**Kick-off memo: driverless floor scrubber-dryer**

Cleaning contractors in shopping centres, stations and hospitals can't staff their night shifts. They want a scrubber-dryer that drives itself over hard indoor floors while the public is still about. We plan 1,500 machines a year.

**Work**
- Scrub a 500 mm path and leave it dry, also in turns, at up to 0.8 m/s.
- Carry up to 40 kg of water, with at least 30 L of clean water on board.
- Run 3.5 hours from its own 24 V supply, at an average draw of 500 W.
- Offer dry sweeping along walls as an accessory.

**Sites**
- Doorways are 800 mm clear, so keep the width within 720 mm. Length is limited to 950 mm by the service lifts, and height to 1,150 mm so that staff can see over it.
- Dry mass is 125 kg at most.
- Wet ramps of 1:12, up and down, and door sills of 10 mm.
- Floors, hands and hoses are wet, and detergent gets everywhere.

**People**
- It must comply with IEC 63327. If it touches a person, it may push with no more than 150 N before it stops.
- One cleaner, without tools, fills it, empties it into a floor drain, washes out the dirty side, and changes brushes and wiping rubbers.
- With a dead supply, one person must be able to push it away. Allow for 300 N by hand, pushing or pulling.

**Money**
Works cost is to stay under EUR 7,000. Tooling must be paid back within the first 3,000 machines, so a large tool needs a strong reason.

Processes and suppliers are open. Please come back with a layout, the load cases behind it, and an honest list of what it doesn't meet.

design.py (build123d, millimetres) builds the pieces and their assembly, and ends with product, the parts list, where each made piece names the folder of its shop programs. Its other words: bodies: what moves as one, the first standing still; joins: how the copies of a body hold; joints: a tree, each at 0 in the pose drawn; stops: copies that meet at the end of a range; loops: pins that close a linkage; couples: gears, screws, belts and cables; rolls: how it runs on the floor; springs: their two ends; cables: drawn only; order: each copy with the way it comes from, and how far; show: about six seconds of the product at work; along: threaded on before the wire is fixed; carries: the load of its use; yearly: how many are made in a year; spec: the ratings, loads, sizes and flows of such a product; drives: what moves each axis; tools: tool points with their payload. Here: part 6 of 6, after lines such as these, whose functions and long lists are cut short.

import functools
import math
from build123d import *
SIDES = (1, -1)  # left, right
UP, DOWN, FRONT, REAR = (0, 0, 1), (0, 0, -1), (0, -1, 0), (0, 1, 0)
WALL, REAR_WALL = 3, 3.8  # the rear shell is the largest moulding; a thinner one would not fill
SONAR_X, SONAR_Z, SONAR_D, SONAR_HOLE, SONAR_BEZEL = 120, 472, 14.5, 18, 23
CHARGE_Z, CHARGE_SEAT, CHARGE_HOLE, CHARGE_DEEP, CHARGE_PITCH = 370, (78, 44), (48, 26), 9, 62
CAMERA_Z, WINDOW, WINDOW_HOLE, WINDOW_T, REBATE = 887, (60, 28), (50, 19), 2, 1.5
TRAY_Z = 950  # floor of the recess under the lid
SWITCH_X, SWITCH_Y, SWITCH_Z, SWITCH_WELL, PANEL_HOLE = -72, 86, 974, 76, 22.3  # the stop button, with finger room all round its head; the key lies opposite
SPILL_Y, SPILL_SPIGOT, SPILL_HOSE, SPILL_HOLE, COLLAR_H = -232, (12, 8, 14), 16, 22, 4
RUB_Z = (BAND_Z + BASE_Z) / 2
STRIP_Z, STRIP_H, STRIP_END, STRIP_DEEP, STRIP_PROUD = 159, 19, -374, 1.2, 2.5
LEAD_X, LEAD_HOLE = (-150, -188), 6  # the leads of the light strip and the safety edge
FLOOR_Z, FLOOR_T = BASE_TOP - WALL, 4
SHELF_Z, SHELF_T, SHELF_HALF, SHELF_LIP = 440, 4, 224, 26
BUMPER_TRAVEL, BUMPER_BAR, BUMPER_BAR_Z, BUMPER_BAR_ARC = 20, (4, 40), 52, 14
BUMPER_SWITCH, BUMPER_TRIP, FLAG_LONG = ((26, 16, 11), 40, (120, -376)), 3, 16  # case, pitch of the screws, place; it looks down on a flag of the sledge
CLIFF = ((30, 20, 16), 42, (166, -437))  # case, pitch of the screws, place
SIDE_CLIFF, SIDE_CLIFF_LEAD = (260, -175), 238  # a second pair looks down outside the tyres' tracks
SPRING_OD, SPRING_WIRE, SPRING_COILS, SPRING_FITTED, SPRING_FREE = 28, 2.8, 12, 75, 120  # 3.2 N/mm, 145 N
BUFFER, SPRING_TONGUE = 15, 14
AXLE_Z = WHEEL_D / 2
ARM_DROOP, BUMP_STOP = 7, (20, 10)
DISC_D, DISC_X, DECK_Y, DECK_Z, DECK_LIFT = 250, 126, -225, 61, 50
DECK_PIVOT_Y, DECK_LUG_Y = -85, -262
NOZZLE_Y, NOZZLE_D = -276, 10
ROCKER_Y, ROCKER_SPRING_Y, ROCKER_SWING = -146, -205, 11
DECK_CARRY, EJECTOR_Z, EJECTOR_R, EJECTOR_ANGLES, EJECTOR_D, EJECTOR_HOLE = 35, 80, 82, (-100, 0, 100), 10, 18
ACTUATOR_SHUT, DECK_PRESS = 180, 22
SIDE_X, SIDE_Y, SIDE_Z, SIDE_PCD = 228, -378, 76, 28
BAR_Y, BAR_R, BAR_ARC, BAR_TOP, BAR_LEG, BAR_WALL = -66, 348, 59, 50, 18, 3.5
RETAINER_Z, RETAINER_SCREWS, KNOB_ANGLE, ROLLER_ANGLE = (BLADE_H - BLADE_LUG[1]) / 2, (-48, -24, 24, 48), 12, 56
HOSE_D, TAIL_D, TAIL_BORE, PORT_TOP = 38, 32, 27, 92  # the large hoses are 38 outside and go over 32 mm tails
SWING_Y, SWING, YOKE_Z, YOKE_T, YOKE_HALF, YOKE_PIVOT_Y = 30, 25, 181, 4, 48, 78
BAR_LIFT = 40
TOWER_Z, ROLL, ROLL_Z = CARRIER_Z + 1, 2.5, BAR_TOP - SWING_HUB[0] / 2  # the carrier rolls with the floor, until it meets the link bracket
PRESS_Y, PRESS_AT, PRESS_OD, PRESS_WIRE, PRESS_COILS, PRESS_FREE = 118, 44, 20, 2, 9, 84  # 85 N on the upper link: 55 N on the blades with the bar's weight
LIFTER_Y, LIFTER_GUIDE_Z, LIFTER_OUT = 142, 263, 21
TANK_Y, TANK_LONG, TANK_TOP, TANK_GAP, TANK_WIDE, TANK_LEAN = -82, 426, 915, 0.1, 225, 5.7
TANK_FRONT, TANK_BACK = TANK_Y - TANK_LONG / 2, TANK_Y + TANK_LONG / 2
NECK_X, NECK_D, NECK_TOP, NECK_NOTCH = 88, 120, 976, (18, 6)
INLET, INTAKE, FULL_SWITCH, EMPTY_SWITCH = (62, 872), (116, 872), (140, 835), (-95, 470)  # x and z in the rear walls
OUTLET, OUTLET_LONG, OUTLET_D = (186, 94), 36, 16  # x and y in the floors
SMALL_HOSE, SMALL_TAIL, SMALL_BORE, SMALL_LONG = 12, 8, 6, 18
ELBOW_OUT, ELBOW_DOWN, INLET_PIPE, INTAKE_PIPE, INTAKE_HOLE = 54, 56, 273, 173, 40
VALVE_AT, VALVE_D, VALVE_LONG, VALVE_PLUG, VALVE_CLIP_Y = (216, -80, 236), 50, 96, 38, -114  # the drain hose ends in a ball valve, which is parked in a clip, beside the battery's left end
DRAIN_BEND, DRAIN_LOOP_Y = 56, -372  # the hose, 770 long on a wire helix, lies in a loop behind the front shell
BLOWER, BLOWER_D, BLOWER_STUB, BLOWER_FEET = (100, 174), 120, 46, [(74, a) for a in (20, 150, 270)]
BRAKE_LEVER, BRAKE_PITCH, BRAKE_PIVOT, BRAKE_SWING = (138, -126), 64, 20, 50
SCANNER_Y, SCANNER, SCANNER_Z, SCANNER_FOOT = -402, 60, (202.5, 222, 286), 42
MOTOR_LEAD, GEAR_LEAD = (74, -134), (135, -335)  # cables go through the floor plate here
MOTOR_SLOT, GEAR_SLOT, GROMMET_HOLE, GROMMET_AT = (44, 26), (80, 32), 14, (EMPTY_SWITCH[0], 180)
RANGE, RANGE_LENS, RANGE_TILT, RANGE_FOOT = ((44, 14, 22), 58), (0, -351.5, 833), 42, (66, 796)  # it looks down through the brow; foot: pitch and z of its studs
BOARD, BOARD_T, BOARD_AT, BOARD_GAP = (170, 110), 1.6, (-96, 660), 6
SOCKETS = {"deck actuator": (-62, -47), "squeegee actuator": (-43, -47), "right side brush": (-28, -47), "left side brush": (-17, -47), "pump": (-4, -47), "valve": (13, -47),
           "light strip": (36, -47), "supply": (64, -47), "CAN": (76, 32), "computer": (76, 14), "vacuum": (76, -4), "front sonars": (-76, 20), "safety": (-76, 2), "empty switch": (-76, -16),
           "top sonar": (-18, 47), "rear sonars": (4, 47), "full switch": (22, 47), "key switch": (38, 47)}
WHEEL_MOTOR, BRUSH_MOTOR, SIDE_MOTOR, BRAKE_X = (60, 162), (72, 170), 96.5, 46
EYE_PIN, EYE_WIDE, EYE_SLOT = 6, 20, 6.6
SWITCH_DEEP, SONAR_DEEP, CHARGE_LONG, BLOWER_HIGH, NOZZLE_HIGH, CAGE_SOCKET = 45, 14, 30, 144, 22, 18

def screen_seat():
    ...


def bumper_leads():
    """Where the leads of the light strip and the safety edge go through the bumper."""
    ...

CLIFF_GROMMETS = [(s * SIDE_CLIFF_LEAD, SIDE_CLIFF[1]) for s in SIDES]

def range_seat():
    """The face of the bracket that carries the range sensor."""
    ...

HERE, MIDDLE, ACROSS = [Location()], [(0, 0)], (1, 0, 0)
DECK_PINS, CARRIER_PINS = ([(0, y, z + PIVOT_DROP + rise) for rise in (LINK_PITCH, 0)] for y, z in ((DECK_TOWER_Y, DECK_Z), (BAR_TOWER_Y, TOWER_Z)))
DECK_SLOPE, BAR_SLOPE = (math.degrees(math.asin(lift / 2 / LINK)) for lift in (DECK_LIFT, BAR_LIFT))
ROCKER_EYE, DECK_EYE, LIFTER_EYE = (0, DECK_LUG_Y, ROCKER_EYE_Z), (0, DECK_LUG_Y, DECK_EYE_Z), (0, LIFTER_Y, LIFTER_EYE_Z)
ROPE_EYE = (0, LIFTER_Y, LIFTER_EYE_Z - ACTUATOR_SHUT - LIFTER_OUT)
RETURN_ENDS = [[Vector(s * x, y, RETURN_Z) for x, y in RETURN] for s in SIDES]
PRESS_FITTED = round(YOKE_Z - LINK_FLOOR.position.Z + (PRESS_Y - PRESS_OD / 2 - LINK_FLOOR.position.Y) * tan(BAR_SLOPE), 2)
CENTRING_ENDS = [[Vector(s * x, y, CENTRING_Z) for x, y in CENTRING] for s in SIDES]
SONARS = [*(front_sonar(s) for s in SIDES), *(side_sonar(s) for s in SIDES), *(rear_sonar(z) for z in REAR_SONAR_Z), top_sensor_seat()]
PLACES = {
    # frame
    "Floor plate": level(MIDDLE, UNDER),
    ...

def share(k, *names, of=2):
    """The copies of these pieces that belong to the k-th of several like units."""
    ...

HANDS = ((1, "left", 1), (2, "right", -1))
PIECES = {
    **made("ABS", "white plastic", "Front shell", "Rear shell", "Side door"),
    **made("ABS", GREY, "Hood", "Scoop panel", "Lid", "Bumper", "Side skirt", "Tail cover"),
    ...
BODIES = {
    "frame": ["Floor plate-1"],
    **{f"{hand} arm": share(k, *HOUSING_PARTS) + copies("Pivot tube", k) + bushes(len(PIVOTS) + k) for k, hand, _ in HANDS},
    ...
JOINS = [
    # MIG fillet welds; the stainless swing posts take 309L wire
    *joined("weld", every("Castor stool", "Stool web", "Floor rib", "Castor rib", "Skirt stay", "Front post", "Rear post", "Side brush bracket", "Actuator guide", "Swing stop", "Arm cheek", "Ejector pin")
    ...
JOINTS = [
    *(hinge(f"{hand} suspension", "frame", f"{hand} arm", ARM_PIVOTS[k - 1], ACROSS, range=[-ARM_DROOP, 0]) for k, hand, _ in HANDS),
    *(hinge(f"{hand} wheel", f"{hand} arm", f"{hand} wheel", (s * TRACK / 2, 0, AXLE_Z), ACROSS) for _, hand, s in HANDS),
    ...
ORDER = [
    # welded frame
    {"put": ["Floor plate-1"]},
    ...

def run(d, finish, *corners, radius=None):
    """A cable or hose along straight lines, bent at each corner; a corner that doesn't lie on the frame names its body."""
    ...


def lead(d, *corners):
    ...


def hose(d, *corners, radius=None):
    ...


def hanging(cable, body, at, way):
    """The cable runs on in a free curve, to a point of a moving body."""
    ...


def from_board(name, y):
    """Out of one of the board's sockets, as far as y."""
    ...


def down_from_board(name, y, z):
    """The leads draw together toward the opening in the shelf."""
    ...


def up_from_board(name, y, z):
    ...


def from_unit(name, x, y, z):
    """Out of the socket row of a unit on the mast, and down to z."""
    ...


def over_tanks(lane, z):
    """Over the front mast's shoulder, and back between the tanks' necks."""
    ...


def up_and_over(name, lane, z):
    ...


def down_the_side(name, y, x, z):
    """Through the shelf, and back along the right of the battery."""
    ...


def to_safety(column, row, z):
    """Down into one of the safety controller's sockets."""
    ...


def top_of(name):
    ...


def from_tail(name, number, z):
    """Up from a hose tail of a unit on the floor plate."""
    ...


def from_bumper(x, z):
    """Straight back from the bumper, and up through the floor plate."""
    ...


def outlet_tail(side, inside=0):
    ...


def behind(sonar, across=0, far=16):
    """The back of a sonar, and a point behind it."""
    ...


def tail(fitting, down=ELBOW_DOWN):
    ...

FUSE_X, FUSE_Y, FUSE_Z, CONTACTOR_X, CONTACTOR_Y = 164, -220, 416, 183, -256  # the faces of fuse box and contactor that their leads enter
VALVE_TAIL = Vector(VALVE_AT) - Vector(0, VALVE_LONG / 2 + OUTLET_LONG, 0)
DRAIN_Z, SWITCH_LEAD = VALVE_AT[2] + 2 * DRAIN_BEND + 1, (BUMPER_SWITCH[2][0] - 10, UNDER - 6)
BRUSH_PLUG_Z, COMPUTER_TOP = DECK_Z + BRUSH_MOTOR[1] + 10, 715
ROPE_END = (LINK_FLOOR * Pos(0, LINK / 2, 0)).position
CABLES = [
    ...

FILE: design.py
    lead(9, *from_unit("brush controller", 72, -373, 424), (72, -202, 424), (FUSE_X, -202, 424)),
    lead(9, *from_unit("wheel controller", -48, -373, 410), (58, -320, 410), (58, -212, 410), (FUSE_X, -212, 410)),
    lead(7, (FUSE_X, -134, 424), (60, -116, 424), (30, -116, 350), (-204, -116, 350), (-204, 172, 350), (-60, 196, 350), (20, 186, 312), (BLOWER[0] - BLOWER_D / 2, BLOWER[1] + 4, 312)),
    lead(9, (FUSE_X, -146, 410), (76, -118, 410), (46, -118, 338), (-216, -118, 338), (-216, 150, 338), (-120, 215, CHARGE_Z), (-90, 284, CHARGE_Z), (-CHARGE_HOLE[0] / 2, 284, CHARGE_Z)),
    lead(6, *down_from_board("supply", -345, 584), (0, -345, 398), (120, -300, 398), (140, -166, 426), (FUSE_X, -166, 426)),
    # motors
    *(lead(8, *from_unit("wheel controller", x, -370, 372), (s * MOTOR_LEAD[0], -310, 372), (s * MOTOR_LEAD[0], -210, 310), (s * MOTOR_LEAD[0], MOTOR_LEAD[1] + 6, 310), (s * MOTOR_LEAD[0], MOTOR_LEAD[1] + 6, 168),
           (s * MOTOR_LEAD[0], 0, 168, f"{hand} arm"), (s * MOTOR_LEAD[0], 0, AXLE_Z + WHEEL_MOTOR[0] / 2 + 6, f"{hand} arm")) for (_, hand, s), x in zip(HANDS, (-72, -108))),
    *(lead(7, *from_unit("brush controller", x, -368, z), (s * DISC_X, -330, z), (s * DISC_X, DECK_Y - 9, 340, "deck"), (s * DISC_X, DECK_Y - 9, BRUSH_PLUG_Z, "deck")) for s, x, z in ((1, 126, 390), (-1, 46, 386))),
    lead(5, *down_from_board("deck actuator", -350, 330), (0, -356, 277, "deck actuator"), (0, DECK_LUG_Y - 57, 277, "deck actuator")),
    lead(5, *down_the_side("squeegee actuator", -350, -176, 384), (-176, 60, 384), (-140, LIFTER_Y, 384), (-60, LIFTER_Y, 384)),
    *(lead(4, *down_from_board(f"{hand} side brush", -354, 330), (s * 164, -328, 250), (s * 164, -328, 150), (s * SIDE_X, -328, 150), (s * SIDE_X, SIDE_Y + 17.9, 150)) for _, hand, s in HANDS),
    lead(4, *down_the_side("pump", -358, -174, 344), (-174, 70, 344), (-112, 120, 344), (-112, 120, top_of("pump"))),
    lead(4, *down_the_side("valve", -358, -180, 310), (-180, -126, 310), (-180, -126, 236), (-162, -126, 236)),
    lead(3, *down_from_board("vacuum", -356, 584), (-16, -356, 404), (-182, -300, 404), (-182, 60, 404), (-90, 186, 404), (10, 186, 300), (BLOWER[0] - BLOWER_D / 2, BLOWER[1], 300)),
    # stop circuit
    lead(5, *down_from_board("safety", -362, 310), *to_safety(1, -2, 310)),
    lead(5, (SWITCH_X, SWITCH_Y - 7.5, 938), (SWITCH_X, 50, 938), *over_tanks(-14, 938)[::-1], (-104, -334, 760), (-122, -372, 420), (-122, -372, 320), *to_safety(1, -1, 320)),
    lead(4, (CONTACTOR_X, -290, 380), (100, -344, 360), (-140, -344, 360), *to_safety(1, 0, 330)),
    lead(4, *from_unit("wheel controller", -132, -360, 340), *to_safety(1, 1, 340)),
    lead(4, (-SCANNER / 2, SCANNER_Y + 10, 270), (-120, SCANNER_Y + 30, 270), (-160, -330, 290), *to_safety(-1, -2, 290)),
    lead(3, tuple(bumper_leads()[1].origin) + ("bumper",), (LEAD_X[1], -440, RUB_Z, "bumper"), (LEAD_X[1], -440, 136, "bumper"), *from_bumper(-140, 136), *to_safety(0, -2, 280)),
    *(lead(3, (s * CLIFF[2][0], CLIFF[2][1] + 10, 166, "bumper"), (s * CLIFF[2][0], -412, 166, "bumper"), *from_bumper(s * 156, 166), *across, *to_safety(-1, row, 280))
      for s, row, across in ((1, -1, [(100, -352, 250), (-150, -352, 250), (-170, -320, 280)]), (-1, 0, []))),
    *(lead(3, (s * (SIDE_CLIFF[0] - CLIFF[0][1] / 2), y, 181), (x, y, 181), *across, *to_safety(0, row, z))
      for s, (x, y), row, z, across in zip(SIDES, CLIFF_GROMMETS, (1, 2), (296, 276), ([(SIDE_CLIFF_LEAD, SIDE_CLIFF[1], 208), (-186, -170, 208), (-186, -200, 296)], [(-SIDE_CLIFF_LEAD, SIDE_CLIFF[1], 276)]))),
    *(lead(3, (s * SWITCH_LEAD[0], BUMPER_SWITCH[2][1] + BUMPER_SWITCH[0][1] / 2, SWITCH_LEAD[1]), (s * SWITCH_LEAD[0], GEAR_LEAD[1], SWITCH_LEAD[1]), (s * SWITCH_LEAD[0], GEAR_LEAD[1], z), *across,
           *to_safety(0, row, top)) for s, row, z, top, across in ((1, 0, 232, 290, [(-96, -326, 232), (-182, -256, 290)]), (-1, -1, 222, 264, [(-164, -284, 288)]))),
    lead(4, tuple(range_seat().from_local_coords((-RANGE[0][0] / 2, 0, 14))), (-50, -344, 840), (-50, -344, 770), (-2, -364, 640), (4, -378, 432), (-126, -300, 388), *to_safety(-1, 1, 362)),
    lead(3, (-CHARGE_HOLE[0] / 2, 292, CHARGE_Z + 8), (-70, 286, CHARGE_Z + 8), (-120, 206, 380), (-222, 140, 380), *to_safety(-1, 2, 380)),
    lead(3, (BRAKE_LEVER[0] + 12, BRAKE_LEVER[1] - 14, 216), (BRAKE_LEVER[0] + 12, -180, 216), (-180, -180, 216), (-180, -180, 280), *to_safety(1, 2, 280)),
    lead(4, *up_and_over("key switch", 14, 932), (-SWITCH_X, 50, 932), (-SWITCH_X, SWITCH_Y - 7.5, 932)),
    # Bowden cables from the lever to the two brakes
    *(run(5, "black rubber", (BRAKE_LEVER[0] - 24, BRAKE_LEVER[1] + 9 * s, 208), *across, (s * MOTOR_LEAD[0], MOTOR_LEAD[1] - 9, 150), (s * BRAKE_X, -60, 160), (s * BRAKE_X, 0, 160, f"{hand} arm"),
          (s * BRAKE_X, 0, AXLE_Z + WHEEL_MOTOR[0] / 2 + 6, f"{hand} arm"))
      for (_, hand, s), across in zip(HANDS, ([(MOTOR_LEAD[0], MOTOR_LEAD[1] - 11, 212)], [(80, -160, 228), (-MOTOR_LEAD[0], MOTOR_LEAD[1] - 11, 228)]))),
    # bus and light
    lead(3, tuple(bumper_leads()[0].origin + Vector(0, STRIP_DEEP, 0)) + ("bumper",), (LEAD_X[0], -452, STRIP_Z, "bumper"), (-128, -440, 152, "bumper"), *from_bumper(-120, 152),
         *down_from_board("light strip", -370, 330)[::-1]),
    lead(4, *from_board("CAN", -338), (-6, -338, 590), (-34, -326, 590), (-34, -326, 565)),
    lead(4, (26, -320, 540), (-26, -320, 540)),
    lead(5, *from_board("computer", -330), (28, -330, BOARD_AT[1] + SOCKETS["computer"][1])),
    # sensors and screen
    lead(5, *from_unit("computer", 60, -378, 400), (0, SCANNER_Y, 340), (0, SCANNER_Y, SCANNER_Z[2])),
    lead(4, *from_unit("computer", 90, -378, 364), (-170, -330, 364), (-190, -128, 364), (-220, -128, 290), (-220, -128, top_of("inertial unit"))),
    lead(4, (48, -325, COMPUTER_TOP), (48, -325, 826), (48, -344, 840), tuple(range_seat().from_local_coords((RANGE[0][0] / 2, 0, 14)))),
    lead(4, (62, -325, COMPUTER_TOP), (62, -325, CAMERA_Z), (28, -325, CAMERA_Z)),
    lead(5, (84, -325, COMPUTER_TOP), (84, -325, 938), (72, -286, 938), (14, -246, 938), (14, 10, 938), (48, 60, 938), *(tuple(screen_seat().from_local_coords((48, 0, z))) for z in (-37, -12))),
    lead(3, *up_and_over("full switch", 7, 926), (44, 110, 926), (FULL_SWITCH[0], 170, 926), (FULL_SWITCH[0], 170, FULL_SWITCH[1]), (FULL_SWITCH[0], TANK_BACK + 16, FULL_SWITCH[1])),
    lead(3, *down_the_side("empty switch", -352, -188, 396), (-188, 50, 396), (*GROMMET_AT, 396), (*GROMMET_AT, EMPTY_SWITCH[1]), (EMPTY_SWITCH[0], TANK_BACK + 16, EMPTY_SWITCH[1])),
    # the sonars hang on two chains
    lead(3, *from_board("front sonars", -340), (-200, -340, 520), *behind(SONARS[3], 2)[::-1]),
    lead(3, *behind(SONARS[3], -2), *behind(SONARS[1], -2)[::-1]),
    lead(3, *behind(SONARS[1], 2), *behind(SONARS[0], -2)[::-1]),
    lead(3, *behind(SONARS[0], 2), *behind(SONARS[2])[::-1]),
    lead(3, *up_from_board("top sonar", -322, 940), *(tuple(SONARS[6].from_local_coords((x, 0, -9.5))) for x in (-34, -SONAR_D / 2))),
    lead(3, *up_and_over("rear sonars", 0, 926), (-48, 60, 926), (-48, 200, 926), *behind(SONARS[5], -2)[::-1]),
    lead(3, *behind(SONARS[5], 2), (-52, 236, 760), (-52, 236, 660), *behind(SONARS[4])[::-1]),
    # Suction, drain, spill and clean water. The squeegee's hose hangs free from the shelf; the drain hose is lifted out of the door, to a bucket or a floor sink.
    hanging(hose(HOSE_D, tail(INLET), (INLET[0], 185, 660), (16, 234, 480), (16, 234, 436)), "squeegee", (0, BAR_Y + BAR_R, PORT_TOP), DOWN),
    hose(HOSE_D, tail(INTAKE), (INTAKE[0], 185, 620), (110, 186, 450), (*BLOWER, 385), (*BLOWER, FLOOR_Z + BUFFER + BLOWER_HIGH)),
    hose(HOSE_D, outlet_tail(1), (OUTLET[0], OUTLET[1] - 2, DRAIN_Z), (VALVE_AT[0], DRAIN_LOOP_Y, DRAIN_Z), (VALVE_AT[0], DRAIN_LOOP_Y, VALVE_AT[2]), VALVE_TAIL, radius=DRAIN_BEND),
    hose(SPILL_HOSE, (0, SPILL_Y, TRAY_Z - WALL - SPILL_SPIGOT[2]), (0, SPILL_Y, 414), (-36, -250, 376), (-36, -280, 300), (-27, -281, 180)),
    hose(SMALL_HOSE, outlet_tail(-1), (-OUTLET[0], OUTLET[1], 380), *from_tail("strainer", 0, 300)[::-1]),
    hose(SMALL_HOSE, *from_tail("strainer", 1, 320), *from_tail("pump", 1, 320)[::-1]),

    hose(SMALL_HOSE, *from_tail("pump", 0, 312), (-192, 70, 312), (-192, -70, 312), *from_tail("valve", 0, 318)[::-1]),
    *(hose(SMALL_HOSE, *from_tail("valve", k, 326), *way, (s * DISC_X, NOZZLE_Y, 270, "deck"), (s * DISC_X, NOZZLE_Y, DECK_Z + NOZZLE_HIGH, "deck"))
      for s, k, way in ((1, 2, [(-60, -200, 326), (-60, -348, 326), (70, -348, 326)]), (-1, 1, [(-172, -200, 326), (-172, -270, 326)]))),
    # the rope that lifts the squeegee
    run(2, "steel", (*ROPE_EYE[:2], ROPE_EYE[2] - EYE_PIN / 2, "squeegee rod"), (*ROPE_END, "upper squeegee link")),
]

WHEEL_SPEED = round(math.degrees(800 / AXLE_Z))  # 0.8 m/s

product = {
    "name": "Driverless floor scrubber-dryer",
    "yearly": 1500,
    "pieces": PIECES,
    "bodies": BODIES,
    "joins": JOINS,
    "joints": JOINTS,
    "stops": [
        *({"joint": f"{hand} suspension", "at": at, "between": [f"Wheel arm-{k}", meets]} for k, hand, _ in HANDS for at, meets in ((-ARM_DROOP, "Floor plate-1"), (0, f"Bump stop-{k}"))),
        {"joint": "bumper", "at": 0, "between": ["Sledge-1", "Ejector pin-1"]},
        {"joint": "bumper", "at": BUMPER_TRAVEL, "between": ["Sledge-1", "Castor stool-1"]},
        *({"joint": f"{hand} splash skirt", "at": at, "between": [f"Splash skirt-{k}", share(k, "Skirt guide")[2]]} for k, hand, _ in HANDS for at in (0, DECK_PRESS)),
        {"joint": "deck float", "at": 0, "between": ["Rocker-1", "Shelf-1"]},
        {"joint": "deck float", "at": ROCKER_SWING, "between": ["Rocker-1", "Buffer-1"]},
        *({"joint": "squeegee roll", "at": s * ROLL, "between": ["Carrier-1", "Link bracket-4"]} for s in SIDES),
        *({"joint": "squeegee swing", "at": -s * SWING, "between": ["Yoke plate-1", f"Swing stop-{k}"]} for k, _, s in HANDS),
        {"joint": "lid", "at": 0, "between": ["Lid foot-1", "Hood-1"]},
        {"joint": "lid", "at": 90, "between": ["Hinge flap-1", "Hinge base-1"]},
        {"joint": "stop button", "at": 5, "between": ["Stop button head-1", "Stop button-1"]},
    ],
    "loops": [{"between": pair, "at": list(at), "axis": list(ACROSS)}
              for pair, at in ((["upper deck link", "deck"], DECK_PINS[0]), (["deck rod", "deck"], DECK_EYE), (["lower squeegee link", "squeegee head"], CARRIER_PINS[1]))],
    "couples": [{"follows": "upper squeegee link", "drive": "squeegee lift", "ratio": 4 * BAR_SLOPE / BAR_LIFT, "cable": True}],
    "rolls": {"along": list(FRONT), "wheels": [[f"{hand} wheel", f"Drive wheel-{k}"] for k, hand, _ in HANDS] + [["castor wheel 1", "Castor wheel-1"]]},
    "springs": [
        *({"copy": f"Lever spring-{k}", "from": ["frame", list(at.position)], "to": [body, list(at.position - Vector(0, 0, SPRING_FITTED))]}
          for k, (at, body) in enumerate(zip(PLACES["Lever spring"], ("left arm", "right arm", "rocker")), 1)),
        *({"copy": f"Centring spring-{k}", "from": ["yoke", list(a)], "to": ["frame", list(b)]} for k, (a, b) in enumerate(CENTRING_ENDS, 1)),
        *({"copy": f"Return spring-{k}", "from": ["frame", list(a)], "to": ["bumper", list(b)]} for k, (a, b) in enumerate(RETURN_ENDS, 1)),
        {"copy": "Pressure spring-1", "from": ["yoke", [0, PRESS_Y, YOKE_Z]], "to": ["upper squeegee link", [0, PRESS_Y, YOKE_Z - PRESS_FITTED]]},
    ],
    "drives": [
        *({"joint": f"{hand} wheel", "by": share(k, "Wheel gearmotor", "Wheel gearmotor output"), "rated": 11, "peak": 22, "speed": WHEEL_SPEED, "brake": True} for k, hand, _ in HANDS),
        *({"joint": f"{hand} brush", "by": share(k, "Brush gearmotor", "Brush shaft"), "rated": 6, "peak": 12, "speed": 1000} for k, hand, _ in HANDS),
        *({"joint": f"{hand} side brush", "by": share(k, "Side gearmotor", "Side shaft"), "rated": 1.5, "peak": 3, "speed": 600} for k, hand, _ in HANDS),
        *({"joint": joint, "by": share(k, "Actuator", "Actuator rod"), "rated": 500, "peak": 750, "speed": 10, "brake": True} for k, joint in ((1, "deck lift"), (2, "squeegee lift"))),
    ],
    "tools": [{"on": "Shelf-1", "at": [0, TANK_Y, SHELF_Z], "payload_kg": 40}],  # the water
    "carries": [{"on": ["Shelf-1"], "newtons": 400}],
    "cables": CABLES,
    "order": ORDER,
    "show": [
        {"light": True, "seconds": 0.3},
        {"move": {"lid": 90, "deck float": 0, "deck lift": DECK_CARRY, "squeegee lift": BAR_LIFT / 2, "left side brush": 720, "right side brush": 720}, "seconds": 1.2},
        {"move": {"lid": 0, "deck float": ROCKER_SWING / 2, "deck lift": -DECK_PRESS / 2, "squeegee lift": 0}, "seconds": 1.2},
        {"move": {"roll": 700, "left brush": 1440, "right brush": 1440}, "seconds": 1.8, "steady": True},
        {"move": {"roll": 1000, "squeegee swing": SWING, "left brush": 2160, "right brush": 2160}, "seconds": 0.9, "steady": True},
        {"move": {"roll": 1300, "squeegee swing": 0, "left brush": 2880, "right brush": 2880}, "seconds": 0.9, "steady": True},
    ],
    "spec": {"grams": 100000, "volts": 24, "watts": 500, "run_hours": 3.5, "flows": [
        {"of": "water", "in": [-NECK_X, TANK_Y, NECK_TOP - 30], "out": list(outlet_tail(-1, 2)), "bore": 5},
        {"of": "air", "in": [0, BAR_Y + BAR_R, RETAINER_Z + 2], "out": [0, BAR_Y + BAR_R, PORT_TOP - 2], "bore": 20},
        {"of": "water", "in": list(tail(INLET, ELBOW_DOWN - 2)), "out": list(outlet_tail(1, 2)), "bore": 20},
        {"of": "water", "in": list(VALVE_TAIL + Vector(0, 2, 0)), "out": [VALVE_AT[0], VALVE_AT[1] + VALVE_LONG / 2 - 2, VALVE_AT[2]], "open": {"drain valve": 90}, "shut": {"drain valve": 0}, "bore": 25}]},
}
